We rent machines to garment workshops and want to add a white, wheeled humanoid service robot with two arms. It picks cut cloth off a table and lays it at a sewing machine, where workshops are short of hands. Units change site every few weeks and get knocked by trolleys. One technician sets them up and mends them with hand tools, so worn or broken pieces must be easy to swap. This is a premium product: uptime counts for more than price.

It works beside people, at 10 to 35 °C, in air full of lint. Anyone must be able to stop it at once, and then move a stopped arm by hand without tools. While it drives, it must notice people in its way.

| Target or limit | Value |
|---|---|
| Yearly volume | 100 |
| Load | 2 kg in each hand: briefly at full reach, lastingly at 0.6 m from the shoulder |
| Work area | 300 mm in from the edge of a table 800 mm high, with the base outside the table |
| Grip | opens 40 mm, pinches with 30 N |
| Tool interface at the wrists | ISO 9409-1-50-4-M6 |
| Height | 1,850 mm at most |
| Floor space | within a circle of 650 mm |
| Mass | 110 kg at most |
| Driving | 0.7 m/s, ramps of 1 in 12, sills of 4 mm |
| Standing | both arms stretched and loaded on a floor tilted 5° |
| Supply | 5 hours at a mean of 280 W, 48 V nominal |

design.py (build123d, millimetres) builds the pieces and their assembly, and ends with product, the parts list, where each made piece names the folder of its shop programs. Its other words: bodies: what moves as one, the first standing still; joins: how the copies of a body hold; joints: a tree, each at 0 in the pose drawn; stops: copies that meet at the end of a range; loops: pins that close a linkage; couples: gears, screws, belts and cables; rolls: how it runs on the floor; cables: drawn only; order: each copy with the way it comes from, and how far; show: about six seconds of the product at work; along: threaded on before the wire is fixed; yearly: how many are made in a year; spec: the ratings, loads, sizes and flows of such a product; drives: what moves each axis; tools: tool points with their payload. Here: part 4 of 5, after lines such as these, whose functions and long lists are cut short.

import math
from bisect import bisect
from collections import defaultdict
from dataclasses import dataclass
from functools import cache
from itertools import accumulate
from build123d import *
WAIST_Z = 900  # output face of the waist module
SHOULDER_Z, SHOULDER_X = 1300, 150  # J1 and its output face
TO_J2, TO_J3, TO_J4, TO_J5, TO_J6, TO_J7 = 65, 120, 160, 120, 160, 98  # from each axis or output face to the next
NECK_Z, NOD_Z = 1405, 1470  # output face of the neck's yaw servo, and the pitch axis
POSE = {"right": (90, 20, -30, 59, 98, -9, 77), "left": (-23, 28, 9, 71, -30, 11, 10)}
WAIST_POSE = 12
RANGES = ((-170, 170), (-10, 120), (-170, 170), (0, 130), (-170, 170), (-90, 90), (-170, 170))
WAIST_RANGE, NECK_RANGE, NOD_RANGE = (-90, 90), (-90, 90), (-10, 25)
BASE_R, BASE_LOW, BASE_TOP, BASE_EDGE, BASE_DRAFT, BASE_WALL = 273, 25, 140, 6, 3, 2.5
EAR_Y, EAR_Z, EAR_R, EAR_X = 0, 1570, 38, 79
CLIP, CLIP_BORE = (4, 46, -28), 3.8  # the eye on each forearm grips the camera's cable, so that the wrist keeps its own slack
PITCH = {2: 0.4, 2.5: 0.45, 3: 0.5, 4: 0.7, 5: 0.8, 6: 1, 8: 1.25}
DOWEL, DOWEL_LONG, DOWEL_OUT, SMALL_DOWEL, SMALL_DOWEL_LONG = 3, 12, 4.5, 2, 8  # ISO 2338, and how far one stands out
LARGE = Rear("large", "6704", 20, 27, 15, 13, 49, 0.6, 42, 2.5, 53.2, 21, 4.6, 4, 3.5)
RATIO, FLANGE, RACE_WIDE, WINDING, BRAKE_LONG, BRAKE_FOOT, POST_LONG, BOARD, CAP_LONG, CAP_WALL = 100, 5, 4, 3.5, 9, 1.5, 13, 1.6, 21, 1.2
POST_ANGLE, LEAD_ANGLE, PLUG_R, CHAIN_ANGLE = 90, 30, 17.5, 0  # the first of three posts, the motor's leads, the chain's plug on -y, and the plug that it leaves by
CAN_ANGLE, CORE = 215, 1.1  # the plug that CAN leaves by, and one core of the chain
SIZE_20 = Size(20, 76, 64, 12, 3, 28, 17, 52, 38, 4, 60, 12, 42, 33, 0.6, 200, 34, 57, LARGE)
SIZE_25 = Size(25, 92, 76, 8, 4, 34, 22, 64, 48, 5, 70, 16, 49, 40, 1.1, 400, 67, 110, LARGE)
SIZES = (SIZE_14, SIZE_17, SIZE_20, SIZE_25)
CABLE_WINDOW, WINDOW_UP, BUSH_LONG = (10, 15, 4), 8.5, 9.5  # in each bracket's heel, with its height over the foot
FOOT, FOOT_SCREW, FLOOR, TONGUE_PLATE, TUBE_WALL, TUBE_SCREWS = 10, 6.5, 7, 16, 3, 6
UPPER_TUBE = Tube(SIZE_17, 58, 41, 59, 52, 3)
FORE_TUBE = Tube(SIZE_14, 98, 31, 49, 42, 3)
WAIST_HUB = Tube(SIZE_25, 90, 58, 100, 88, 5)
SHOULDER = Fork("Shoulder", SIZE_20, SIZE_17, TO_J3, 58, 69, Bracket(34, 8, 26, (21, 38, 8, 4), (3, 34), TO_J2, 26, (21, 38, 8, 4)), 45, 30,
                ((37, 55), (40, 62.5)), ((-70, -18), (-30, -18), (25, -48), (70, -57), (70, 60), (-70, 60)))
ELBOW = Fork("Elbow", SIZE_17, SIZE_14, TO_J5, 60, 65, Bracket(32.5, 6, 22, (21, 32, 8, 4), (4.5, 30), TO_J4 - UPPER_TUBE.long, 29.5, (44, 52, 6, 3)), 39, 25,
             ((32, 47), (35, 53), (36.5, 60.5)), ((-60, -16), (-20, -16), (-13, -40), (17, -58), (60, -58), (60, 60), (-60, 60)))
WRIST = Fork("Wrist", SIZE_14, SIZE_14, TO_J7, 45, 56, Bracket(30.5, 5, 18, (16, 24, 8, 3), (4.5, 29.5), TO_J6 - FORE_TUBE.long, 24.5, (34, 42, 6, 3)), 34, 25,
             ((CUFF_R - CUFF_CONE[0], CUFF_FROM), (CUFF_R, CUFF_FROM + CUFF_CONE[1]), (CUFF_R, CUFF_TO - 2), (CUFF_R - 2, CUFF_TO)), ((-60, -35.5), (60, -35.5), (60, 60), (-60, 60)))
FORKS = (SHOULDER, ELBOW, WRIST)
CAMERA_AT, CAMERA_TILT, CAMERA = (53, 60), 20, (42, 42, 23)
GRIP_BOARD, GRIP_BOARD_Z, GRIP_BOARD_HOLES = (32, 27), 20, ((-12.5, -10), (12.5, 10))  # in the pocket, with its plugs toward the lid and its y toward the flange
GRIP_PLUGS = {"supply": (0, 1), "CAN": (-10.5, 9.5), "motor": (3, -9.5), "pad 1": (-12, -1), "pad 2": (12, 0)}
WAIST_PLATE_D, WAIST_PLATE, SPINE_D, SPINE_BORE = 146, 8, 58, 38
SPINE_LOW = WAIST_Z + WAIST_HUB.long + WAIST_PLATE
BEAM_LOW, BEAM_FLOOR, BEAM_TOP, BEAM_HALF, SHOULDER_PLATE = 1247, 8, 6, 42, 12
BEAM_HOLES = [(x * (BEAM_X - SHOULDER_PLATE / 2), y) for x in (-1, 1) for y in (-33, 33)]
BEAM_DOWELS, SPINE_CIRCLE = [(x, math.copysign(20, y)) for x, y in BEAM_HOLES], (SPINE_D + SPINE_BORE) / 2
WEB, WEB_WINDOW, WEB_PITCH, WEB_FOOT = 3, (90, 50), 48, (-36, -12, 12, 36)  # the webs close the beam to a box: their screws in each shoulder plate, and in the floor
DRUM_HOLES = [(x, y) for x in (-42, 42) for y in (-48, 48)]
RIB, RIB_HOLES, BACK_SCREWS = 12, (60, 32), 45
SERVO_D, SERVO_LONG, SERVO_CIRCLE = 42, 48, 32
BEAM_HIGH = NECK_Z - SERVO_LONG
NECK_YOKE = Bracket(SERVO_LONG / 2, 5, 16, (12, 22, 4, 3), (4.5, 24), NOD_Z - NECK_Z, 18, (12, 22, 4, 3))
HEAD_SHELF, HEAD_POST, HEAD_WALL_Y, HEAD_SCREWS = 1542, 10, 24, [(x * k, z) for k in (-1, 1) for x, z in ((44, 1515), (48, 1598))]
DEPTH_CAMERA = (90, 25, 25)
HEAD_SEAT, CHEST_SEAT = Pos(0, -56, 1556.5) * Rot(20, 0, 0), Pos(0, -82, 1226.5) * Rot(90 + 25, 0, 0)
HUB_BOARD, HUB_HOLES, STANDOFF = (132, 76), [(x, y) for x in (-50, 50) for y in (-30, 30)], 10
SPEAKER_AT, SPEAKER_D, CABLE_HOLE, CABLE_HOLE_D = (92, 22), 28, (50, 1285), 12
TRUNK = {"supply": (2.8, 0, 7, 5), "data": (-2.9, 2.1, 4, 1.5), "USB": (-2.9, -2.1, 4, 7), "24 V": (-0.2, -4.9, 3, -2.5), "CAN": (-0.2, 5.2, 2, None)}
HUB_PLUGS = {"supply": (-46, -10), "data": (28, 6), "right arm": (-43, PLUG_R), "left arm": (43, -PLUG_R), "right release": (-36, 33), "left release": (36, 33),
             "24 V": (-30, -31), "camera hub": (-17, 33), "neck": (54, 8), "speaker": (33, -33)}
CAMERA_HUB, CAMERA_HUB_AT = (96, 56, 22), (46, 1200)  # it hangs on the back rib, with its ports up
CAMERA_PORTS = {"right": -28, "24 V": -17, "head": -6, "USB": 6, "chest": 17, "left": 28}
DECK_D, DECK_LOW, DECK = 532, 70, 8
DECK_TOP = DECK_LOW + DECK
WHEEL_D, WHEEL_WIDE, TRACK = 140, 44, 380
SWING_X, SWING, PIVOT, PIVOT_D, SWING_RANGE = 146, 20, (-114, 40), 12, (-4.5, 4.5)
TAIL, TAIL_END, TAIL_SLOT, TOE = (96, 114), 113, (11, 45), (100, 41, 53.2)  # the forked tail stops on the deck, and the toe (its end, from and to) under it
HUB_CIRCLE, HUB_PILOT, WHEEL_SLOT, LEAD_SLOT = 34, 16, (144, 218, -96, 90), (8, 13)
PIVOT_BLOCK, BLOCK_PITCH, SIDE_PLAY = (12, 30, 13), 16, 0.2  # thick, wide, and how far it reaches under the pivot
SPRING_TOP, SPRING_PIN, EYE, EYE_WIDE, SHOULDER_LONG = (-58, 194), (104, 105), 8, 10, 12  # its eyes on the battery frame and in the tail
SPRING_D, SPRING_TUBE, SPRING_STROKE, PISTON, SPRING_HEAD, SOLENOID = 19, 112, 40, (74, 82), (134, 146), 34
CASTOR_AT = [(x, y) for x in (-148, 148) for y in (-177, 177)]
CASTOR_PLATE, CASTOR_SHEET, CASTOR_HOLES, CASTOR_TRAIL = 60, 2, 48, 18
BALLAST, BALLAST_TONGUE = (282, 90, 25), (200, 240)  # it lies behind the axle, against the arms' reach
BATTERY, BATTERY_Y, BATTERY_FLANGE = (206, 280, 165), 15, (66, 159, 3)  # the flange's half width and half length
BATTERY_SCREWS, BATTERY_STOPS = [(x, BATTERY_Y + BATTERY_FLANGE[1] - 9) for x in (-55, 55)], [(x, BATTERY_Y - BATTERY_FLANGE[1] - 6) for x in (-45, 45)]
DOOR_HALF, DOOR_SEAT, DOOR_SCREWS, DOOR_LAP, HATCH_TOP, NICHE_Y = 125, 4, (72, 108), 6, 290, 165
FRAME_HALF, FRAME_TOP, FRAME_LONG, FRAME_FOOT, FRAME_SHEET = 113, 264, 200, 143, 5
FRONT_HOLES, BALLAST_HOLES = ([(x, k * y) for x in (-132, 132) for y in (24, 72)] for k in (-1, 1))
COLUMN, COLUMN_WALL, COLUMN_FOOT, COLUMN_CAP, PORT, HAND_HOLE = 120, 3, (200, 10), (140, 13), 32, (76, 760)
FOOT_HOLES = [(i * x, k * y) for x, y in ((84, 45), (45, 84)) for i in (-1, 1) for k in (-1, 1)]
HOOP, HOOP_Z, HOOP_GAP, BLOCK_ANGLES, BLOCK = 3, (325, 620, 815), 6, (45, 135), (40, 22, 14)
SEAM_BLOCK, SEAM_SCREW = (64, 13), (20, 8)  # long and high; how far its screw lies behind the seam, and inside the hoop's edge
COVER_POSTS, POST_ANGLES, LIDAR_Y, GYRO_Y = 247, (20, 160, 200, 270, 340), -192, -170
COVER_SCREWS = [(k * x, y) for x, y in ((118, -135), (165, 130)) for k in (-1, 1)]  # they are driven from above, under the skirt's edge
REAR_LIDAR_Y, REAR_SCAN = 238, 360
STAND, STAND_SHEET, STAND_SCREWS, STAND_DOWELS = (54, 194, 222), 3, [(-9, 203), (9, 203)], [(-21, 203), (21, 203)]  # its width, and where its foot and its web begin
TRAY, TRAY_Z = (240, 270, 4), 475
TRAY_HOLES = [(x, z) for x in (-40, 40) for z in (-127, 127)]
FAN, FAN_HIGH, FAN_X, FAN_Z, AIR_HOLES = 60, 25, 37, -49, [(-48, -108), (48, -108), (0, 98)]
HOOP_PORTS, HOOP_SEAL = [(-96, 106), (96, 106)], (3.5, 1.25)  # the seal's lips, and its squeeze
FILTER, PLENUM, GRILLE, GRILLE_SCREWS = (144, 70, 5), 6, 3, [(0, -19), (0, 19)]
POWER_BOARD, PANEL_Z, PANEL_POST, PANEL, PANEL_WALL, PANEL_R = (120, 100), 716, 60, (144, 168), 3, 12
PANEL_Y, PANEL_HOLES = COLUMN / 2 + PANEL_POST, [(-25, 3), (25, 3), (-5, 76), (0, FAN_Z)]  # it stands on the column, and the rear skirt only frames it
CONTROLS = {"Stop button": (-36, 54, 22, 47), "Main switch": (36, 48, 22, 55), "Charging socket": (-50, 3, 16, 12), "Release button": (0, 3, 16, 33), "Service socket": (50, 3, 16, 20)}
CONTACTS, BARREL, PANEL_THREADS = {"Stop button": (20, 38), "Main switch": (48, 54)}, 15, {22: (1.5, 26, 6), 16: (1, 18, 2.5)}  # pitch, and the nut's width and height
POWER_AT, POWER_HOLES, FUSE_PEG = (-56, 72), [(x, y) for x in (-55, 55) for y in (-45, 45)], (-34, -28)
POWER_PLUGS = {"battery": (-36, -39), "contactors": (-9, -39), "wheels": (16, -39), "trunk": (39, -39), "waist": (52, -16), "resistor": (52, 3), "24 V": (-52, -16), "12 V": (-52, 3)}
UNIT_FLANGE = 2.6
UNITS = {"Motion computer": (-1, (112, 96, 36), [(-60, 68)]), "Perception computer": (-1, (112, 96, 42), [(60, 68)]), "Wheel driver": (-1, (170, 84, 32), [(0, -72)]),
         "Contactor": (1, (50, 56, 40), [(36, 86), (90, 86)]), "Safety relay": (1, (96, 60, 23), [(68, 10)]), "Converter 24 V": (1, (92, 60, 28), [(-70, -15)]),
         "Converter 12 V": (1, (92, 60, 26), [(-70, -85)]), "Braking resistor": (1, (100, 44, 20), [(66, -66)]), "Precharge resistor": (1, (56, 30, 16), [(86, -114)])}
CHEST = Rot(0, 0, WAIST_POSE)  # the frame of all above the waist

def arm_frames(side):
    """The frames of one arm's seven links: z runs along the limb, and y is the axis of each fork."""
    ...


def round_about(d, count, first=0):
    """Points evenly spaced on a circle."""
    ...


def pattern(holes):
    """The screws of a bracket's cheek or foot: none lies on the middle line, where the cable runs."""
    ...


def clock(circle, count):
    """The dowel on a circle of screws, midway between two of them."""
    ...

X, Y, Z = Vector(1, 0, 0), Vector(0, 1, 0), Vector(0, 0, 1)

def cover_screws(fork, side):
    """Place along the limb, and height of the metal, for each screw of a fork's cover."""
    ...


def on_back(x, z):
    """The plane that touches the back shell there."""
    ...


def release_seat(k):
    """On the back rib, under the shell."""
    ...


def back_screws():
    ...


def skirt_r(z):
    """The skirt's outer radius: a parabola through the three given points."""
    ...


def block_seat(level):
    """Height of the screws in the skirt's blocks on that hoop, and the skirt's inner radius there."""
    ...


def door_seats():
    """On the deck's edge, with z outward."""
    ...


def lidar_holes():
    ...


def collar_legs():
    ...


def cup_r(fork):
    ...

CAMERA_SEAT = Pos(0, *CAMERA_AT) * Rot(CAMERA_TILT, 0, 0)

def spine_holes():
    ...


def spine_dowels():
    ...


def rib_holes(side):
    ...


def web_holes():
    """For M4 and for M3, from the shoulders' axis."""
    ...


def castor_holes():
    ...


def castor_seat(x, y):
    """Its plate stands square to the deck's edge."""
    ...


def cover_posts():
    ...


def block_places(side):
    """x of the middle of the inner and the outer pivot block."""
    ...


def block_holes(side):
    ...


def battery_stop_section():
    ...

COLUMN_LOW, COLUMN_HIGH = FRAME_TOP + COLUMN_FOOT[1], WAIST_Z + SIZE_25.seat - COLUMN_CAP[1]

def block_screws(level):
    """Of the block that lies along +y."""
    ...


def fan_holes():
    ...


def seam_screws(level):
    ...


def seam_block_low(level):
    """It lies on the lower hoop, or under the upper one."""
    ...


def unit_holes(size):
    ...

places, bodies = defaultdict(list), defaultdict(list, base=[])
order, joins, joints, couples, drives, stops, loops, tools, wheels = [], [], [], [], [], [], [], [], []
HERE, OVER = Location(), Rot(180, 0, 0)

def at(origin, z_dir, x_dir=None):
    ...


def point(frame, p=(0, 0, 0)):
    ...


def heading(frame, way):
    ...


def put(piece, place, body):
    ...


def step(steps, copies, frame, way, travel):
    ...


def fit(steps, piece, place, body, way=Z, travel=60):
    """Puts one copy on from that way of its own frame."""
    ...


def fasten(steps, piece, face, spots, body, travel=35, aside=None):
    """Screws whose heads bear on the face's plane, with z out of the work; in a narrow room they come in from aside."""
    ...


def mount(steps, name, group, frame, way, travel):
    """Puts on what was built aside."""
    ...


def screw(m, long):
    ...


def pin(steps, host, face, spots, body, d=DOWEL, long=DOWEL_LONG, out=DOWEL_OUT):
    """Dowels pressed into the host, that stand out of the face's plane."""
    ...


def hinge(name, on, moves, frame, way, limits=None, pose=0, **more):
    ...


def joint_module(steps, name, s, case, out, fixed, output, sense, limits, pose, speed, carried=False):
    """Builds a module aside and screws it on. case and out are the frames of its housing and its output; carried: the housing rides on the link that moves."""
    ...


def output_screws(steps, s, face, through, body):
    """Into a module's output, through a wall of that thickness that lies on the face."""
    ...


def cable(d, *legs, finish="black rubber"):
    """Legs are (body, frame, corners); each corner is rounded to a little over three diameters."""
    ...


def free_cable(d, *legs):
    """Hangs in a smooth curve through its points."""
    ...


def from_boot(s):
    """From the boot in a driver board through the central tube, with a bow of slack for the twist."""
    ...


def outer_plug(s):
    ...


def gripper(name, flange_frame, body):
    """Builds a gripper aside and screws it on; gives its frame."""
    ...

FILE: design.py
def arm(side):
    """Builds an arm from the shoulder out; gives the steps that put its covers on."""
    f, q, out, covers = arm_frames(side), POSE[side], 1 if side == "left" else -1, []
    link = ["torso"] + [f"{side} {name}" for name in ("shoulder", "shoulder knuckle", "upper arm", "elbow knuckle", "forearm", "wrist knuckle", "hand")]
    axis = [None] + [f"{side} {name}" for name in AXES]
    joint_module(order, axis[1], SIZE_20, f[0], f[1], link[0], link[1], -out, RANGES[0], q[0], 120)
    cable(3.5, ("torso", CHEST, [(*HUB_PLUGS[f"{side} arm"], z) for z in (HUB_TOP, SHOULDER_Z)]), ("torso", f[0], [outer_plug(SIZE_20)]))
    before, size = f[0], SIZE_20
    for k, fork, tube, reach, senses, speeds in ((1, SHOULDER, None, TO_J2, (-1, out), (120, 150)), (3, ELBOW, UPPER_TUBE, TO_J4, (1, 1), (150, 180)), (5, WRIST, FORE_TUBE, TO_J6, (1, 1), (180, 180))):
        b, pivot, knuckle, group = fork.bracket, f[k] * Pos(0, 0, reach), f[k + 1], []
        foot, across = pivot * Pos(0, 0, -b.back), at((0, b.face, 0), Y, X)
        if tube:
            turned_link = fit(order, "Upper arm tube" if tube is UPPER_TUBE else "Forearm tube", f[k], link[k])
            output_screws(order, tube.size, f[k], FLOOR, link[k])
            pin(order, turned_link, foot, [clock(tube.circle, TUBE_SCREWS)], link[k])
        angle = fit(order, f"{fork.name} bracket", pivot, link[k])
        joins.append([fit(order, "Cable bush", pivot * at((0, b.face + b.cheek, FOOT - b.back + WINDOW_UP), Y, X), link[k], Z, 15), angle, "glue"])
        fasten(order, screw(b.foot_holes[3], 16), foot * Pos(0, 0, FOOT), pattern(b.foot_holes), link[k], 20)
        fit(group, f"{fork.name} knuckle", knuckle, link[k + 1])
        twist = knuckle * Pos(0, 0, fork.reach)
        joint_module(group, axis[k + 1], fork.cross, knuckle * across, pivot * across, link[k + 1], link[k], senses[0], RANGES[k], q[k], speeds[0], True)
        joint_module(group, axis[k + 2], fork.twist, twist, f[k + 2], link[k + 1], link[k + 2], senses[1], RANGES[k + 1], q[k + 1], speeds[1])
        for way in (1, -1):
            fit(group, f"{fork.name} tongue cover", knuckle * Rot(0, 0, 90 - 90 * way), link[k + 1], Y)
            fasten(group, screw(3, 8), knuckle * at((0, way * (cup_r(fork) + 3), fork.collar_screw), way * Y), [(0, 0)], link[k + 1], 20)
        mount(order, f"{side} {fork.name.lower()} joint", group, pivot, -Y, 100)
        output_screws(order, fork.cross, pivot * across, b.cheek, link[k])
        for way, half in ((1, "drive side"), (-1, "free side")):
            fit(covers, f"{COVER_NAMES[fork]} {half}", pivot, link[k], way * Y, 70)
            for z, metal in cover_screws(fork, way):
                fasten(covers, screw(3, 8), pivot * at((0, way * (metal + 3), z), way * Y), [(0, 0)], link[k])
        run, outside = FOOT - b.back + 4.5, b.face + b.cheek + 2
        cable(size.rear.bundle, (link[k - 1], before, from_boot(size)), (link[k], pivot, [(0, 0, run), (0, outside, run), (0, outside, 0)]), (link[k + 1], knuckle * across, from_boot(fork.cross)[::-1]))
        d, low, turn = fork.twist.rear.bundle, b.face + fork.cross.board - BOARD - 2.3, {SHOULDER: 35, ELBOW: 32, WRIST: 29.6}[fork]
        last = [(0, -PLUG_R, fork.reach + fork.twist.board - BOARD)] if fork is not WRIST else []
        cable(d, (link[k + 1], knuckle, [(0, low, PLUG_R), (0, low, turn), (0, -PLUG_R, turn), *last]))
        before, size = twist, fork.twist
    g = gripper(f"{side} gripper", f[7], link[7])
    cable(size.rear.bundle, (link[6], before, from_boot(size)), (link[7], g, [(0, 0, GRIP_BOARD_Z - GRIP_PLUGS["supply"][1] - 4)]))
    x, z = out * CABLE_HOLE[0], CABLE_HOLE[1]
    free_cable(4, (link[7], g * CAMERA_SEAT, OUTSIDE[side][0]), *[(link[k], f[k], spots) for k, spots in OUTSIDE[side][1:]],
               ("torso", CHEST, [*BEHIND[side], (x, 112, z), (x, 94, z), (x, 78, z), (out * 36, 60, z - 14), *camera_port(side, BEAM_LOW)[::-1]]))
    return covers


def camera_port(name, z):
    """From a port of the cameras' hub up to that height."""
    return [(CAMERA_PORTS[name], CAMERA_HUB_AT[0] + 9, level) for level in (CAMERA_HUB_AT[1] + CAMERA_HUB[1] / 2 - 1, z)]


AXES = ("shoulder pitch", "shoulder roll", "arm twist", "elbow", "forearm twist", "wrist pitch", "wrist turn")
COVER_NAMES = {SHOULDER: "Shoulder cap", ELBOW: "Upper arm cover", WRIST: "Forearm cover"}
HUB_TOP = BEAM_LOW + BEAM_FLOOR + STANDOFF + BOARD
THROUGH_CLIP = [(*CLIP[:2], TO_J6 + CLIP[2] + way) for way in (6, -6)]
# the wrist camera's cable as it hangs: its plug on the camera, then each link and points in its frame. Each has 500 from its plug to its eye, with the slack in a bow behind the cuff
OUTSIDE = {"right": [[(-21, 0, 10), (-35, 0, 10)], (7, [(-60, 46, 70), (-60, 26, 28)]), (6, [(-18, -62, 94), (34, -110, 90), (88, -104, 72), (88, -44, 48)]), (5, [(38, 40, 174), *THROUGH_CLIP, (8, 49, 86), (0, 51, 20), (-8, 50, -30)]),
                     (3, [(-30, -54, 200), (-48, -40, 155), (-53, -19, 113), (-54, 5, 18), (-56, 25, -55)]), (0, [(68, 10, 62), (60, -55, 35)])],
           "left": [[(21, 0, 10), (35, 0, 8)], (7, [(56, 56, 70), (52, 40, 30)]), (6, [(51, 12, 112), (45, -26, 98), (20, -51, 68)]), (5, [(-20, -54, 188), (-72, -24, 158), (-70, 30, 146), (-14, 51, 152), *THROUGH_CLIP, (2, 52, 70), (-5, 56, 0)]),
                    (3, [(30, 58, 150), (8, 57, 100), (-10, 57, 30), (-35, 64, -40)])]}
# Each has 1000 from its eye to its grommet, with the slack in a loop behind the back
BEHIND = {"right": [(-125, 92, 1255), (-112, 112, 1222), (-92, 122, 1182), (-62, 126, 1178), (-48, 128, 1210), (-48, 130, 1255)],
          "left": [(150, 100, 1255), (112, 112, 1238), (98, 122, 1180), (76, 126, 1086), (50, 126, 1062), (26, 126, 1086), (42, 128, 1176), (48, 130, 1255)]}


def lidar(steps, y, wall):
    fit(steps, "Lidar", seat := Pos(0, y, BASE_TOP), "base")
    fasten(steps, screw(3, 8), seat * Pos(0, 0, -wall) * OVER, [(x, 0) for x, _ in lidar_holes()], "base")


def gas_spring(k, side, swing, lever):
    """From a post on the battery frame down to a pin in the swing arm's tail."""
    x, tube, piston = k * (SWING_X + SWING / 2), f"{side} spring tube", f"{side} spring rod"
    seat = at((x, *SPRING_TOP), Vector(0, *SPRING_PIN) - Vector(0, *SPRING_TOP), -X)
    step(order, halves := [put("Gas spring tube", seat, tube), put("Gas spring rod", seat, piston)], HERE, Z, 120)
    fasten(order, "Shoulder screw", at((x - k * SHOULDER_LONG / 2, *SPRING_TOP), k * X), [(0, 0)], "base")
    pin(order, lever, at((x + k * SWING / 2, *SPRING_PIN), k * X), [(0, 0)], swing, EYE, SWING, 0)
    hinge(tube, "base", tube, seat, X)
    joints.append({"name": piston, "type": "slide", "on": tube, "moves": piston, "at": point(seat), "axis": heading(seat, Z), "holds_by": halves})
    loops.append({"between": [piston, swing], "at": [x, *SPRING_PIN], "axis": [1, 0, 0]})
    cable(2.5, (piston, seat, [(0, 12 + SOLENOID + y, sum(SPRING_HEAD) / 2) for y in (0, 20)]), ("base", HERE, [(k * 135, 70, 250), (k * 135, 8, 300), (k * 135, 8, 372), (k * 125, -105, 378)]),
          back(lead(-1, terminal("Wheel driver", k * 48), 50)))


def undercarriage():
    deck = fit(order, "Deck", Pos(0, 0, DECK_LOW), "base")
    frame = []
    fit(frame, "Battery frame", HERE, "base")
    for k in (-1, 1):
        fit(frame, "Spring post", wall := at((k * (FRAME_HALF + FRAME_SHEET), *SPRING_TOP), k * X), "base")
        fasten(frame, screw(6, 16), wall * Pos(0, 0, -FRAME_SHEET) * OVER, [(0, 0)], "base")
    mount(order, "battery frame", frame, HERE, Z, 60)
    for k, side in ((-1, "right"), (1, "left")):
        swing, rolls, x, group = f"{side} swing arm", f"{side} wheel", k * (SWING_X + SWING / 2), []
        hub, (inner, outer), half = at((k * (SWING_X + SWING), 0, WHEEL_D / 2), k * X, Y), block_places(k), k * PIVOT_BLOCK[0] / 2
        lever = fit(group, f"Swing arm {side}", Pos(x, 0, 0), swing)
        for way in (-1, 1):
            joins.append([fit(group, "Pivot bush", at((x + way * SWING / 2, *PIVOT), way * X), swing), lever, "press"])
        stator, wheel = put("Hub motor stator", hub, swing), put("Hub motor wheel", hub, rolls)
        step(group, [stator, wheel], hub, Z, 30)
        fasten(group, screw(5, 25), hub * Pos(0, 0, 5.5 - SWING) * OVER, round_about(HUB_CIRCLE, 4, 45), swing)
        for middle, way in ((inner, Z), (outer, -Z)):
            fit(group, "Pivot block", at((middle + half, *PIVOT), -k * X, -k * Y), "base", way)
        fit(group, "Pivot pin", at((outer + half, *PIVOT), -k * X), "base", -Z)
        fit(group, "Pivot washer", end := at((inner - half, *PIVOT), -k * X), "base")
        fasten(group, screw(6, 16), end * Pos(0, 0, 1.6), [(0, 0)], "base")
        order.extend([{"group": f"{side} suspension", "steps": group}, {"put": [f"@{side} suspension"], "path": [[0, 0, -1], [0, WHEEL_SLOT[3] - TAIL_END - 1, 0], [0, 0, -120]]}])
        fasten(order, screw(6, 20), Pos(0, 0, DECK_TOP), block_holes(k), "base", 25)
        hinge(swing, "base", swing, Pos(x, *PIVOT), X, SWING_RANGE)  # the wheel droops where the floor dips
        hinge(rolls, swing, rolls, Pos(k * TRACK / 2, 0, WHEEL_D / 2), X)
        gas_spring(k, side, swing, lever)
        stops.extend({"joint": swing, "at": end, "between": [lever, deck]} for end in SWING_RANGE)
        drives.append({"joint": rolls, "by": [stator, wheel], "rated": 6, "peak": 18, "speed": 650, "brake": True})
        wheels.append([rolls, wheel])
    fit(order, "Ballast", Pos(0, 0, DECK_LOW - BALLAST[2]), "base", -Z, 30)
    for long, holes in ((25, BALLAST_HOLES), (16, FRONT_HOLES)):
        fasten(order, screw(6, long), Pos(0, 0, DECK_TOP + FRAME_SHEET), holes, "base")
    for k, (x, y) in enumerate(CASTOR_AT, 1):
        axle = at((x, y + CASTOR_TRAIL, 25), X)
        wheel = put("Castor wheel", axle, f"castor wheel {k}")
        step(order, [put("Castor plate", castor_seat(x, y), "base"), put("Castor fork", Pos(x, y, 0), f"castor {k}"), wheel], HERE, -Z, 30)
        fasten(order, screw(6, 10), castor_seat(x, y) * Pos(0, 0, DECK_LOW - CASTOR_SHEET) * OVER, castor_holes(), "base", 20)
        hinge(f"castor {k}", "base", f"castor {k}", Pos(x, y, 62), Z)
        hinge(f"castor wheel {k}", f"castor {k}", f"castor wheel {k}", axle, Z)
        wheels.append([f"castor wheel {k}", wheel])
    fasten(order, "Battery stop", Pos(0, 0, DECK_TOP), BATTERY_STOPS, "base")
    fasten(order, screw(6, 16), Pos(0, 0, DECK_TOP + battery_stop_section()[-1][1]), BATTERY_STOPS, "base")
    fit(order, "Inertial sensor", Pos(0, GYRO_Y, DECK_TOP), "base")
    fasten(order, screw(3, 10), Pos(0, GYRO_Y, DECK_TOP + 3), [(-16, 0), (16, 0)], "base")
    lid = []
    cover = fit(lid, "Base cover", HERE, "base")
    step(lid, legs := [put("Cover post", Pos(x, y, DECK_TOP), "base") for x, y in cover_posts() + COVER_SCREWS], HERE, -Z, 120)
    joins.extend([leg, cover, "glue"] for leg in legs)
    lidar(lid, LIDAR_Y, BASE_WALL)
    mount(order, "base cover", lid, HERE, Z, 260)
    fasten(order, screw(4, BASE_TOP - DECK_LOW), Pos(0, 0, BASE_TOP), COVER_SCREWS, "base", 80)


def battery():
    fit(order, "Battery", Pos(0, BATTERY_Y, DECK_TOP), "base", Y, 420)
    fasten(order, screw(6, 10), Pos(0, 0, DECK_TOP + BATTERY_FLANGE[2]), BATTERY_SCREWS, "base")
    group = []
    pin(group, fit(group, "Lidar stand", HERE, "base"), Pos(0, 0, DECK_TOP) * Rot(0, 180, 0), STAND_DOWELS, "base", out=DOWEL_LONG / 2)
    lidar(group, REAR_LIDAR_Y, STAND_SHEET)
    order.extend([{"group": "rear lidar", "steps": group}, {"put": ["@rear lidar"], "path": [[0, 0, 8], [0, 100, 0]]}])
    fasten(order, screw(4, 10), Pos(0, 0, DECK_TOP + STAND_SHEET), STAND_SCREWS, "base", 100, 100 * Y)
    fit(order, "Battery door", HERE, "base", Y, 140)
    for seat in door_seats():
        fasten(order, screw(4, 12), Location(seat.offset(DOOR_SEAT)), [(0, 0)], "base")


def tray_face(side):
    return at((0, side * COLUMN / 2, TRAY_Z), side * Y, -side * X)


def column():
    weldment = []
    tube = fit(weldment, "Column", HERE, "base")
    parts = [fit(weldment, name, Pos(0, 0, z), "base", way, 400) for name, z, way in (("Middle hoop", HOOP_Z[1], Z), ("Upper hoop", HOOP_Z[2], Z), ("Lower hoop", HOOP_Z[0], -Z),
                                                                                      ("Column foot", FRAME_TOP, -Z), ("Column cap", COLUMN_HIGH, Z))]
    joins.extend([part, tube, "weld"] for part in parts)  # MIG fillets, stitched on the hoops
    mount(order, "column", weldment, HERE, Z, 50)
    for way in (X, Y, -X, -Y):
        fasten(order, screw(8, 25), Pos(0, 0, COLUMN_LOW), [p for p in FOOT_HOLES if Vector(p).dot(way) > COLUMN / 2], "base", 27, 150 * way)
    fasten(order, "Lock nut M8", Pos(0, 0, FRAME_TOP - FRAME_SHEET) * OVER, FOOT_HOLES, "base", 20)
    for side, name in ((-1, "Computer tray"), (1, "Power tray")):
        face, group = tray_face(side) * Pos(0, 0, TRAY[2]), []
        joins.append([fit(order, "Column grommet", tray_face(side), "base", Z, 10), tube, "snap"])
        tray = fit(group, name, tray_face(side), "base")
        for unit, (where, size, spots) in UNITS.items():
            for x, y in spots if where == side else ():
                fit(group, unit, face * Pos(x, y, 0), "base")
                fasten(group, screw(3, 6), face * Pos(x, y, UNIT_FLANGE), unit_holes(size), "base")
        if side > 0:
            seat = tray_face(side) * Pos(*POWER_AT)
            step(group, studs := [put("Clinch standoff", seat * Pos(x, y, 0), "base") for x, y in POWER_HOLES], seat, -Z, 15)
            joins.extend([stud, tray, "press"] for stud in studs)
            fit(group, "Power board", seat * Pos(0, 0, STANDOFF), "base")
            fasten(group, screw(3, 6), seat * Pos(0, 0, STANDOFF + BOARD), POWER_HOLES, "base")
        mount(order, name.lower(), group, face, Z, 170)
        fasten(order, screw(3, 8), face, TRAY_HOLES, "base")
    joins.extend([fit(order, "Column grommet", Pos(x, y, HOOP_Z[1] + HOOP), "base", Z, 10), parts[0], "snap"] for x, y in HOOP_PORTS)
    order.append({"put": [seal := put("Hoop seal", Pos(0, 0, HOOP_Z[1]), "base")], "in_place": "wound"})
    joins.append([seal, parts[0], "glue"])
    joint_module(order, "waist", SIZE_25, Pos(0, 0, WAIST_Z), CHEST * Pos(0, 0, WAIST_Z), "base", "torso", 1, WAIST_RANGE, WAIST_POSE, 60)


def torso_frame():
    hub, group, beam = CHEST * Pos(0, 0, WAIST_Z), [], []
    plate = hub * Pos(0, 0, WAIST_HUB.long)
    turned_link = fit(order, "Waist hub", hub, "torso")
    output_screws(order, SIZE_25, hub, FLOOR, "torso")
    pin(order, turned_link, plate, [clock(WAIST_HUB.circle, TUBE_SCREWS)], "torso")
    spine = fit(group, "Spine", CHEST, "torso")
    for end in (CHEST * Pos(0, 0, SPINE_LOW) * OVER, CHEST * Pos(0, 0, BEAM_LOW)):
        pin(group, spine, end, spine_dowels(), "torso")
    fit(group, "Waist plate", plate, "torso", -Z)
    fasten(group, screw(5, 16), plate * Pos(0, 0, 2.5) * OVER, spine_holes(), "torso")
    mount(order, "spine", group, CHEST, Z, 30)
    fasten(order, screw(5, 16), plate * Pos(0, 0, WAIST_PLATE), round_about(WAIST_HUB.circle, TUBE_SCREWS), "torso")
    fit(order, "Front waist drum", CHEST, "torso", -Y, 130)
    drum = fit(order, "Rear waist drum", CHEST, "torso", Y, 130)
    fasten(order, screw(4, 10), CHEST * Pos(0, 0, SPINE_LOW + 3), DRUM_HOLES[1::2], "torso")
    joins.append([fit(order, "Speaker", CHEST * Pos(*SPEAKER_AT, SPINE_LOW + 3), "torso"), drum, "glue"])
    for turn in (HERE, Rot(0, 0, 180)):
        fit(order, "Waist collar", turn, "base", Y, 150)
        fasten(order, "Tapping screw 2.9x13", turn * Pos(0, 0, HOOP_Z[2]) * OVER, [(x, -y) for x, y in collar_legs()], "base", 20)
    floor = CHEST * Pos(0, 0, BEAM_LOW + BEAM_FLOOR)
    sheet = fit(order, "Beam floor", CHEST * Pos(0, 0, BEAM_LOW), "torso")
    joins.append([fit(order, "Trunk grommet", floor, "torso"), sheet, "press"])
    fasten(order, screw(5, 20), floor, spine_holes(), "torso")
    fasten(order, "Standoff M3x10", floor, HUB_HOLES, "torso")
    fit(order, "Hub board", floor * Pos(0, 0, STANDOFF), "torso")
    fasten(order, screw(3, 6), floor * Pos(0, 0, STANDOFF + BOARD), HUB_HOLES, "torso")
    for side in POSE:
        cheek, seat = [], arm_frames(side)[0] * Pos(0, 0, SIZE_20.seat)
        pin(cheek, fit(cheek, "Shoulder plate", seat, "torso"), floor * OVER, [(x, y) for x, y in BEAM_DOWELS if (x > 0) == (side == "left")], "torso")
        mount(order, f"{side} shoulder plate", cheek, CHEST, Z, 60)
    fasten(order, screw(5, 20), CHEST * Pos(0, 0, BEAM_LOW) * OVER, BEAM_HOLES, "torso")
    fit(beam, "Beam top", CHEST * Pos(0, 0, BEAM_HIGH - BEAM_TOP), "torso")
    neck = CHEST * Pos(0, 0, NECK_Z)
    yaw = put("Neck servo case", neck, "torso"), put("Neck servo output", neck, "neck")
    step(beam, list(yaw), neck, Z, 30)
    fasten(beam, screw(3, 12), CHEST * Pos(0, 0, BEAM_HIGH - BEAM_TOP) * OVER, round_about(SERVO_CIRCLE, 4, 45), "torso")
    mount(order, "beam top", beam, CHEST, Z, 30)
    fasten(order, "Sunk screw M5x16", CHEST * Pos(0, 0, BEAM_HIGH), BEAM_HOLES, "torso")
    for k in (-1, 1):
        fit(order, "Beam web", face := CHEST * at((0, k * BEAM_HALF, SHOULDER_Z), k * Y, -k * X), "torso")
        for m, holes in zip((4, 3), web_holes()):
            fasten(order, screw(m, 10), face * Pos(0, 0, WEB), holes, "torso")
    hinge("neck yaw", "torso", "neck", neck, Z, NECK_RANGE)
    drives.append({"joint": "neck yaw", "by": list(yaw), "rated": 2, "peak": 5, "speed": 90, "brake": False})


def head():
    b, yoke, group, face = NECK_YOKE, CHEST * Pos(0, 0, NOD_Z) * Rot(0, 0, -90), [], []
    across = yoke * at((0, b.face, 0), Y, X)
    fit(order, "Neck yoke", yoke, "neck")
    fasten(order, screw(3, 16), CHEST * Pos(0, 0, NECK_Z + FOOT), pattern(b.foot_holes), "neck", 20)
    fit(order, "Neck sleeve", CHEST, "neck", Z, 100)
    for way, metal in ((X, b.face + b.cheek), (-X, b.foot_r)):
        fasten(order, screw(3, 8), CHEST * at(way * (metal + 3) + Z * (NECK_Z + FOOT_SCREW), way), [(0, 0)], "neck")
    nod = put("Neck servo case", across, "head"), put("Neck servo output", across, "neck")
    fit(group, "Head frame", CHEST, "head")
    fit(group, "Head camera", CHEST * HEAD_SEAT, "head")
    fasten(group, screw(3, 10), CHEST * HEAD_SEAT * Pos(0, 0, -5) * OVER, [(-17, 0), (17, 0)], "head")
    step(group, list(nod), across, Z, 30)
    fasten(group, screw(3, 10), across * Pos(0, 0, -SERVO_LONG - 4) * OVER, round_about(SERVO_CIRCLE, 4, 45), "head")
    order.extend([{"group": "head frame", "steps": group}, {"put": ["@head frame"], "path": [heading(CHEST, -2.3 * X), [0, 0, 60]]}])
    fasten(order, screw(3, 10), across * Pos(0, 0, b.cheek), pattern(b.cheek_holes), "neck", 15)
    shell = fit(face, "Face shell", CHEST, "head")
    joins.append([fit(face, "Visor", CHEST, "head", -Y), shell, "glue"])
    joins.extend([fit(face, "Ear", CHEST * at((k * (EAR_X - 10), EAR_Y, EAR_Z), k * X), "head"), shell, "glue"] for k in (-1, 1))
    mount(order, "face", face, CHEST, -Y, 140)
    fit(order, "Rear head shell", CHEST, "head", Y, 80)
    fasten(order, "Tapping screw 2.9x19", CHEST * at((0, HEAD_WALL_Y + 3, 0), Y, X), [(x, -z) for x, z in HEAD_SCREWS], "head", 70)
    hinge("neck pitch", "neck", "head", across, Z, NOD_RANGE)
    drives.append({"joint": "neck pitch", "by": list(nod), "rated": 2, "peak": 5, "speed": 90, "brake": False})


def control(steps, name, seat, body):
    """A switch or socket through a wall whose outer face is the seat."""
    fit(steps, name, seat, body)
    fit(steps, f"Panel nut M{CONTROLS[name][2]}", seat * Pos(0, 0, -PANEL_WALL) * OVER, body)
    if name in CONTACTS:
        fit(steps, f"{name} contacts", seat, body, -Z)

def rear_panel():
    """It stays on the column with all its wires when the rear skirt comes off."""
    group, seat = [], at((0, PANEL_Y, PANEL_Z), Y, X)
    panel, bay, high = fit(group, "Rear panel", HERE, "base"), seat * Pos(0, -FAN_Z, PANEL_WALL + PLENUM), FILTER[2]
    fasten(group, "Insert M3", bay * Pos(0, 0, high), GRILLE_SCREWS, "base", 10)
    joins.extend([insert, panel, "press"] for insert in bodies["base"][-len(GRILLE_SCREWS):])
    for x in (-FAN_X, FAN_X):
        fit(group, "Fan", fan := seat * Pos(x, -FAN_Z, 0) * OVER, "base")
        fasten(group, "Tapping screw 2.9x32", fan * Pos(0, 0, FAN_HIGH), fan_holes()[::3], "base", 40)
    for name, (x, z, *_) in CONTROLS.items():
        control(group, name, seat * Pos(x, -z, PANEL_WALL), "base")
    holes = [(x, -z) for x, z in PANEL_HOLES]
    fasten(order, "Standoff M4x60", seat * Pos(0, 0, -PANEL_POST), holes, "base")
    mount(order, "rear panel", group, seat, Z, 90)
    fasten(order, screw(4, 8), seat * Pos(0, 0, PANEL_WALL), holes, "base")
    fit(order, "Lint filter", bay, "base")
    fit(order, "Filter grille", bay * Pos(0, 0, high), "base")
    fasten(order, screw(3, 8), bay * Pos(0, 0, high + GRILLE), GRILLE_SCREWS, "base")


def body_covers():
    chest, rib, behind, front = [], [], [], []
    shell = fit(chest, "Chest shell", CHEST, "torso")
    joins.extend([fit(chest, name, CHEST, "torso", way, 120), shell, "glue"] for name, way in (("Chest window", Y), ("Badge", -Y), ("Lower chest rib", Y)))
    eye, seat = [], CHEST * CHEST_SEAT
    joins.append([fit(eye, "Upper chest rib", CHEST, "torso"), shell, "glue"])
    fit(eye, "Camera", seat, "torso")
    fasten(eye, screw(3, 8), seat * Pos(0, 0, -4) * OVER, [(-10, 0), (10, 0)], "torso")
    mount(chest, "chest camera", eye, CHEST, Y, 130)
    mount(order, "chest", chest, CHEST, -Y, 130)
    fit(rib, "Back rib", CHEST, "torso")
    fit(rib, "Camera hub", seat := CHEST * at((0, *CAMERA_HUB_AT), Y, X), "torso")
    fasten(rib, "Tapping screw 2.9x13", seat * Pos(0, 0, UNIT_FLANGE), unit_holes(CAMERA_HUB), "torso")
    for k in (-1, 1):
        control(rib, "Release button", CHEST * Location(release_seat(k)), "torso")
    mount(order, "back rib", rib, CHEST, Y, 80)
    fasten(order, screw(4, 20), CHEST * Pos(0, 0, BEAM_LOW - RIB) * OVER, rib_holes(1) + rib_holes(-1), "torso", 90)
    fasten(order, screw(4, 25), CHEST * Pos(0, 0, SPINE_LOW + 3 + RIB + 1), DRUM_HOLES[::2], "torso", 35, 200 * Y)
    shell = fit(behind, "Back shell", CHEST, "torso")
    joins.extend([fit(behind, "Cable grommet", CHEST * Location(on_back(k * CABLE_HOLE[0], CABLE_HOLE[1])), "torso", Z, 10), shell, "snap"] for k in (-1, 1))
    mount(order, "back", behind, CHEST, Y, 120)
    for x, z in back_screws():
        fasten(order, "Tapping screw 2.9x13", CHEST * at((x, max(on_back(x + u, z + v).origin.Y for u, v in round_about(5.5, 4)) + 0.05, z), Y), [(0, 0)], "torso")
    turns, half = [Rot(0, 0, angle - 90) for angle in BLOCK_ANGLES], fit(front, "Front skirt", HERE, "base")
    for level, name in ((0, "Lower"), (2, "Upper")):
        joins.extend([fit(front, f"{name} seam block", Rot(0, 0, 90 * k), "base", -Y, 30), half, "glue"] for k in (-1, 1))
        for turn in turns:
            fit(order, f"{name} skirt block", turn, "base", Y)
            fasten(order, "Tapping screw 2.9x13", turn * Pos(0, 0, HOOP_Z[level]) * Rot(0, 180, 0), block_screws(level), "base", 20)
    mount(order, "front skirt", front, HERE, -Y, 260)
    fasten(order, screw(3, 16), Pos(0, 0, seam_block_low(0) + SEAM_BLOCK[1]), seam_screws(0), "base")
    fasten(order, screw(3, 16), Pos(0, 0, seam_block_low(2)) * Rot(0, 180, 0), seam_screws(2), "base")
    rear_panel()
    fit(order, "Rear skirt", HERE, "base", Y, 260)
    for z, _ in map(block_seat, (0, 2)):
        for turn in turns:
            fasten(order, "Tapping screw 2.9x13", turn * at((0, skirt_r(z - 2.75), z), Y), [(0, 0)], "base")


def terminal(name, x, k=0):
    """A terminal of a bought box, in its tray's frame."""
    _, (_, high, _), spots = UNITS[name]
    return spots[k][0] + x, spots[k][1] + 6 - high / 2, TRAY[2] + 14


def power_plug(name):
    return POWER_AT[0] + POWER_PLUGS[name][0], POWER_AT[1] + POWER_PLUGS[name][1], STANDOFF + BOARD


def lead(side, end, level):
    """From a terminal straight out to the level at which its cable runs over the tray."""
    return "base", tray_face(side), [end, (*end[:2], level)]


def back(leg):
    return *leg[:2], leg[2][::-1]


def base_cables():
    run = lambda *spots: ("base", HERE, spots)
    for d, side, start, end, level in (
            (5, 1, power_plug("contactors"), terminal("Contactor", -8), 50), (5, 1, terminal("Contactor", 8), terminal("Contactor", -8, 1), 46), (5, 1, terminal("Contactor", 8, 1), power_plug("contactors"), 58),
            (3, 1, power_plug("24 V"), terminal("Converter 24 V", -28), 42), (3, 1, power_plug("12 V"), terminal("Converter 12 V", -30), 48), (3, 1, power_plug("resistor"), terminal("Braking resistor", -20), 54),
            (2.5, 1, terminal("Converter 24 V", 26), terminal("Safety relay", -30), 38), (2.5, 1, terminal("Safety relay", -12), terminal("Contactor", 0), 34),
            (2.5, 1, terminal("Safety relay", 22), terminal("Contactor", 0, 1), 34), (4, -1, terminal("Motion computer", 36), terminal("Perception computer", -36), 34),
            (3, -1, terminal("Motion computer", -36), terminal("Wheel driver", -36), 46),
            (2.5, 1, terminal("Contactor", -12, 1), terminal("Safety relay", 17), 70), (2.5, 1, terminal("Safety relay", 27), terminal("Precharge resistor", -10), 70),
            (2.5, 1, terminal("Contactor", 12, 1), terminal("Precharge resistor", 10), 76), (2.5, 1, terminal("Braking resistor", 20), terminal("Safety relay", -4), 44)):
        cable(d, lead(side, start, level), back(lead(side, end, level)))
    for d, start, end, (x, z) in ((5, power_plug("wheels"), terminal("Wheel driver", 0), (-2, -8)), (3, terminal("Converter 12 V", 20), terminal("Motion computer", 0), (4, -8)),
                                  (3, terminal("Converter 12 V", 28), terminal("Perception computer", 0), (8, -3)), (2.5, terminal("Safety relay", -22), terminal("Wheel driver", 24), (-8, -5)),
                                  (2.5, terminal("Safety relay", 13), terminal("Motion computer", 12), (9, 3))):
        cable(d, lead(1, start, 54), run((x, COLUMN / 2 + 54, TRAY_Z + z), (x, -COLUMN / 2 - 54, TRAY_Z + z)), back(lead(-1, end, 54)))
    for k, side in ((-1, "right"), (1, "left")):
        x = k * (SWING_X + 4)
        cable(4, (f"{side} swing arm", HERE, [(k * (SWING_X + SWING + 4), 0, WHEEL_D / 2), (x, 0, WHEEL_D / 2), (x, 0, 124)]),
              run((k * 130, 0, 150), (k * 130, 0, 360), (k * 130, -110, 365)), back(lead(-1, terminal("Wheel driver", k * 60), 50)))
    for k, own, other in ((-1, terminal("Perception computer", 24), terminal("Safety relay", -17)), (1, terminal("Safety relay", -26), terminal("Perception computer", 30))):
        for x, end, side in ((-2 * k, own, k), (2 * k, other, -k)):  # each lidar's data, and its field's output; they rise behind its back, and beside the battery's handle
            start, y, aside, z = (LIDAR_Y + 24.8, -142, x, BASE_TOP + 5) if k < 0 else (REAR_LIDAR_Y - 24.8, NICHE_Y - 6, 2 * x - 70, BASE_TOP + 5.5 - x)
            rise = [(x, start, z), (x, y, z), *[(aside, y, z)] * (k > 0), (aside, y, 370 + 2 * x)]
            cable(3, run(*rise, *[(-k * 140, k * 70, 385), (-k * 140, -k * 90, 400)] * (side != k)), back(lead(side, end, 62)))
    cable(3, run((8, GYRO_Y + 12, DECK_TOP + 9), (8, -133, DECK_TOP + 9), (8, -133, 420)), back(lead(-1, terminal("Motion computer", -18), 62)))
    panel_cables(run)


def panel_cables(run):
    """From the rear panel down through the middle hoop's two grommets."""
    def down(port, u, v, top):
        x, y = HOOP_PORTS[port][0] + u, HOOP_PORTS[port][1] + v
        return [(x, y, top), (x, y, HOOP_Z[1] - 14), (x, y + 22, HOOP_Z[1] - 40)]

    def behind(name, y):
        x, z, _, deep = CONTROLS[name]
        return [(x, PANEL_Y + PANEL_WALL - deep, PANEL_Z + z), (x, y, PANEL_Z + z)]

    def beside(name, y, up=0):
        x, z, *_ = CONTROLS[name]
        return x + math.copysign(CONTACTS[name][0] / 2, x), y, PANEL_Z + z + up

    pack = lambda x: [(x, BATTERY_Y + BATTERY[1] / 2 - 10, z) for z in (370, DECK_TOP + BATTERY[2] + 8)]
    feed, load, stop = beside("Main switch", 100, 14), beside("Main switch", 100, -16), beside("Stop button", 100)
    cable(7, run(feed, *down(1, 1.5, 1, feed[2]), (108, 138, 440), *pack(40)), finish="red silicone")
    cable(7, run(load, *down(1, -6.5, -1.5, load[2])), back(lead(1, power_plug("battery"), 62)), finish="red silicone")
    cable(4, run(*behind("Service socket", 82), (101, 82, 700), *down(1, 5.5, -7, 660)[:2], (135, 95, 565), (135, -90, 545)), back(lead(-1, terminal("Perception computer", 38), 62)))
    cable(4, run(*behind("Charging socket", 84), (-90, 84, 705), *down(0, 3, -5, 660), (-108, 138, 440), *pack(-40)))
    cable(2.5, run(*behind("Charging socket", 92), *down(0, -3, -4, 700)), back(lead(1, terminal("Safety relay", -35), 60)))
    cable(2.5, run(*behind("Release button", 74), (0, 74, 698), (-80, 74, 688), *down(0, 4, 3, 660)), back(lead(1, terminal("Safety relay", 32), 66)))
    cable(3, run(stop, *down(0, -4, 2, stop[2])), back(lead(1, terminal("Safety relay", 4), 70)))
    y, z, half = PANEL_Y - FAN_HIGH / 2, PANEL_Z + FAN_Z - 12, FAN / 2
    for k, finish in ((-1, "red silicone"), (1, "black rubber")):
        cable(1.6, run((half - FAN_X, y + k, z), (FAN_X - half, y + k, z)), finish=finish)
        cable(1.6, run((FAN_X + half, 98 + k, z), *down(1, k - 2, -9, z)[:2], (72 + k, 112, 585)), back(lead(1, terminal("Converter 24 V", -2 * k), 65)), finish=finish)


def trunk_cables():
    """Up the column, the waist's central tube and the spine to the hub board and the cameras' hub, and on from there."""
    up = lambda name, z: [(*HUB_PLUGS[name], HUB_TOP), (*HUB_PLUGS[name], z)]
    starts = {"supply": (1, power_plug("trunk")), "data": (-1, terminal("Motion computer", -26)), "USB": (-1, terminal("Perception computer", -20)), "24 V": (1, terminal("Safety relay", 9))}
    for name, (x, y, d, port) in TRUNK.items():
        top, (side, start) = HUB_TOP + 7 * d, starts.get(name, (0, None))
        end = camera_port(name, top) if name == "USB" else up("data" if name == "CAN" else name, top)
        if start:
            below = [lead(side, start, 62), ("base", HERE, [(x, side * (COLUMN / 2 + 62), TRAY_Z + port), (x, y, TRAY_Z + port), (x, y, WAIST_Z - SIZE_25.length)])]
        else:  # the third CAN line, on from the waist's driver
            (u, v), z = round_about(LARGE.way + 7.6, 1, 180 - CAN_ANGLE)[0], SIZE_25.board - BOARD
            below = [("base", Pos(0, 0, WAIST_Z), [(u, v, z - 1.6), (u, v, z - 16), (x, 12, z - 16), (x, y, z - 6), (x, y, SIZE_25.wall)])]
        cable(d, *below, ("torso", CHEST, [(x, y, WAIST_Z + 40), (x, y, top), *end[::-1]]))
    x, y, z = outer_plug(SIZE_25)
    cable(3.5, lead(1, power_plug("waist"), 46), ("base", HERE, [(-7, COLUMN / 2 + 46, TRAY_Z + 1), (-7, y, TRAY_Z + 1), (x - 1.5, y, 600), (x - 1.5, y, WAIST_Z + z)]))
    cable(2.5, lead(-1, terminal("Motion computer", 24), 68), ("base", HERE, [(3, -COLUMN / 2 - 68, TRAY_Z + 8), (3, y, TRAY_Z + 8), (x + 2, y, 600), (x + 2, y, WAIST_Z + z)]))
    cable(2.5, ("torso", CHEST, [*up("neck", 1300), (7, 0, 1335), (7, 0, BEAM_HIGH)]))
    cable(2.5, ("torso", CHEST, [*up("neck", 1290), (0, 2, 1330), (0, 2, BEAM_HIGH)]), ("neck", CHEST, [(0, 2, NECK_Z + 22), (0, 30, NECK_Z + 40)]), ("head", CHEST, [(0, 30, NOD_Z), (0, SERVO_D / 2, NOD_Z)]))
    cable(3, ("torso", CHEST, [*up("camera hub", 1288), *camera_port("24 V", 1288)[::-1]]))
    cable(4, ("torso", CHEST, [*camera_port("head", 1305), (0, -2, 1330), (0, -2, BEAM_HIGH)]), ("neck", CHEST, [(0, -2, NECK_Z + 22), (0, -28, NECK_Z + 40)]),
          ("head", CHEST, [(0, -28, NOD_Z + 20), (0, -10, HEAD_SHELF - 20), (0, -10, HEAD_SHELF + 10)]), ("head", CHEST * HEAD_SEAT, [(0, y, DEPTH_CAMERA[2] / 2) for y in (53, DEPTH_CAMERA[1] / 2)]))
    cable(4, ("torso", CHEST, [*camera_port("chest", 1316), (28, -60, 1316), (28, -60, 1225)]), ("torso", CHEST * CHEST_SEAT, [(46, -14, -14), (46, -4, 11), (CAMERA[0] / 2, -4, 11)]))
    for k, side in ((-1, "right"), (1, "left")):
        _, _, d, deep = CONTROLS["Release button"]
        seat = release_seat(k)
        x, y, z = seat.origin + (5 - deep) * seat.z_dir
        cable(3, ("torso", CHEST, [(x, y, z + d / 2), (x, y, 1292), (HUB_PLUGS[f"{side} release"][0], 54, 1292), *up(f"{side} release", 1292)[::-1]]))
    for k, finish in ((-1, "red silicone"), (1, "black rubber")):
        cable(1.4, ("torso", CHEST * Pos(k, 0, 0), [*up("speaker", 1282), (33, -50, 1282), (33, -50, 1150), (*SPEAKER_AT, 1050), (*SPEAKER_AT, SPINE_LOW + 8)]), finish=finish)


def both_arms(*angles):
    """Brings both arms to these angles from hanging; the twists of forearm and wrist are mirrored."""
    return {f"{side} {name}": angle * (-1 if side == "left" and k in (4, 6) else 1) - POSE[side][k] for side in POSE for k, (name, angle) in enumerate(zip(AXES, angles))}


def both_jaws(stroke):
    return {f"{side} gripper jaw": stroke for side in POSE}


@cache
def lay_out():
    undercarriage()
    column()
    torso_frame()
    covers = [arm(side) for side in POSE]
    head()
    order.extend(s for steps in covers for s in steps)
    body_covers()
    battery()
    base_cables()
    trunk_cables()


# ---------------------------------------------------------------- what each piece is made of, or bought as
ALU, HARD_ALU, SHEET_ALU, STEEL = "aluminium 6061-T6", "aluminium 7075-T6", "aluminium 5052-H32", "mild steel S235"
WHITE, IVORY = "#e6e4e2 paint", "#ebe8dc paint"
MADE = {
    ("ABS", "#e6e4e2 plastic"): ["Base cover", "Front skirt", "Rear skirt", "Chest shell", "Back shell"],
    ("resin", WHITE): ["Waist collar", "Front waist drum", "Rear waist drum", "Battery door", "Neck sleeve", "Face shell", "Rear head shell"],
    ("PA12", WHITE): ["Rear panel", "Filter grille"],
    # the arms' covers are of a heat-resistant resin that keeps its shape to 100 C, for their bosses lie on the warm links
    ("resin", IVORY): [f"{fork.name} tongue cover" for fork in FORKS] + [f"{name} {half} side" for name in COVER_NAMES.values() for half in ("drive", "free")],
    ("PA12", "white plastic"): ["Cover post", "Lower skirt block", "Upper skirt block", "Lower seam block", "Upper seam block", "Upper chest rib", "Lower chest rib", "Back rib", "Head frame", "Cable bush"],
    ("PA12", "dark grey plastic"): ["Module cap small", "Module cap large"],
    ("PA12", "#f39a1e plastic"): ["Finger"],
    ("PA12", "#e8512c plastic"): ["Camera bracket"],
    ("PC", "black plastic"): ["Visor", "Chest window"],  # glossy smoked sheet, which the cameras see through
    ("resin", "white plastic"): ["Ear", "Badge"],
    (ALU, "aluminium"): [f"{name} {s.number}" for s in SIZES for name in ("Front plate", "Central tube")] + ["Waist hub", "Waist plate", "Spine", "Beam floor", "Beam top",
                                                                                                            "Shoulder plate", "Swing arm left", "Swing arm right", "Pivot block", "Battery stop", "Neck yoke"],
    (ALU, "dark grey anodised aluminium"): [f"Motor housing {s.number}" for s in SIZES] + ["Upper arm tube", "Forearm tube"],  # anodised, the links give their heat off to the covers
    (ALU, "#18181c anodised aluminium"): ["Gripper body", "Gripper side plate", "Rail bar", "Jaw"],
    (ALU, "#c8783c anodised aluminium"): ["Gripper adapter"],
    (HARD_ALU, "dark grey anodised aluminium"): [f"{fork.name} {name}" for fork in FORKS for name in ("bracket", "knuckle")],
    (HARD_ALU, "aluminium"): ["Tool flange"],
    (SHEET_ALU, "aluminium"): ["Computer tray", "Power tray", "Gripper lid", "Beam web", "Lidar stand"],
    (STEEL, "dark grey paint"): ["Deck", "Ballast", "Battery frame", "Column", "Column foot", "Column cap", "Lower hoop", "Middle hoop", "Upper hoop"],
    ("steel C45", "bright steel"): [f"Rotor shaft {s.number}" for s in SIZES],
    ("stainless steel 303", "stainless steel"): ["Pivot pin", "Spring post"],
    ("brass C360", "brass"): ["Gripper gear"],
    ("FR4", "green plastic"): ["Driver board small", "Driver board large", "Hub board", "Power board", "Gripper board"],
}


def bought(name, material, finish, grams, threads=()):
    return {"bought": name, "material": material, "finish": finish, "grams": grams, **({"threads": list(threads)} if threads else {})}


def thread(m, x, y, start, end, male=False, pitch=None):
    return {"male": male, "d": m, "pitch": pitch or PITCH[m], "from": [x, y, start], "to": [x, y, end]}
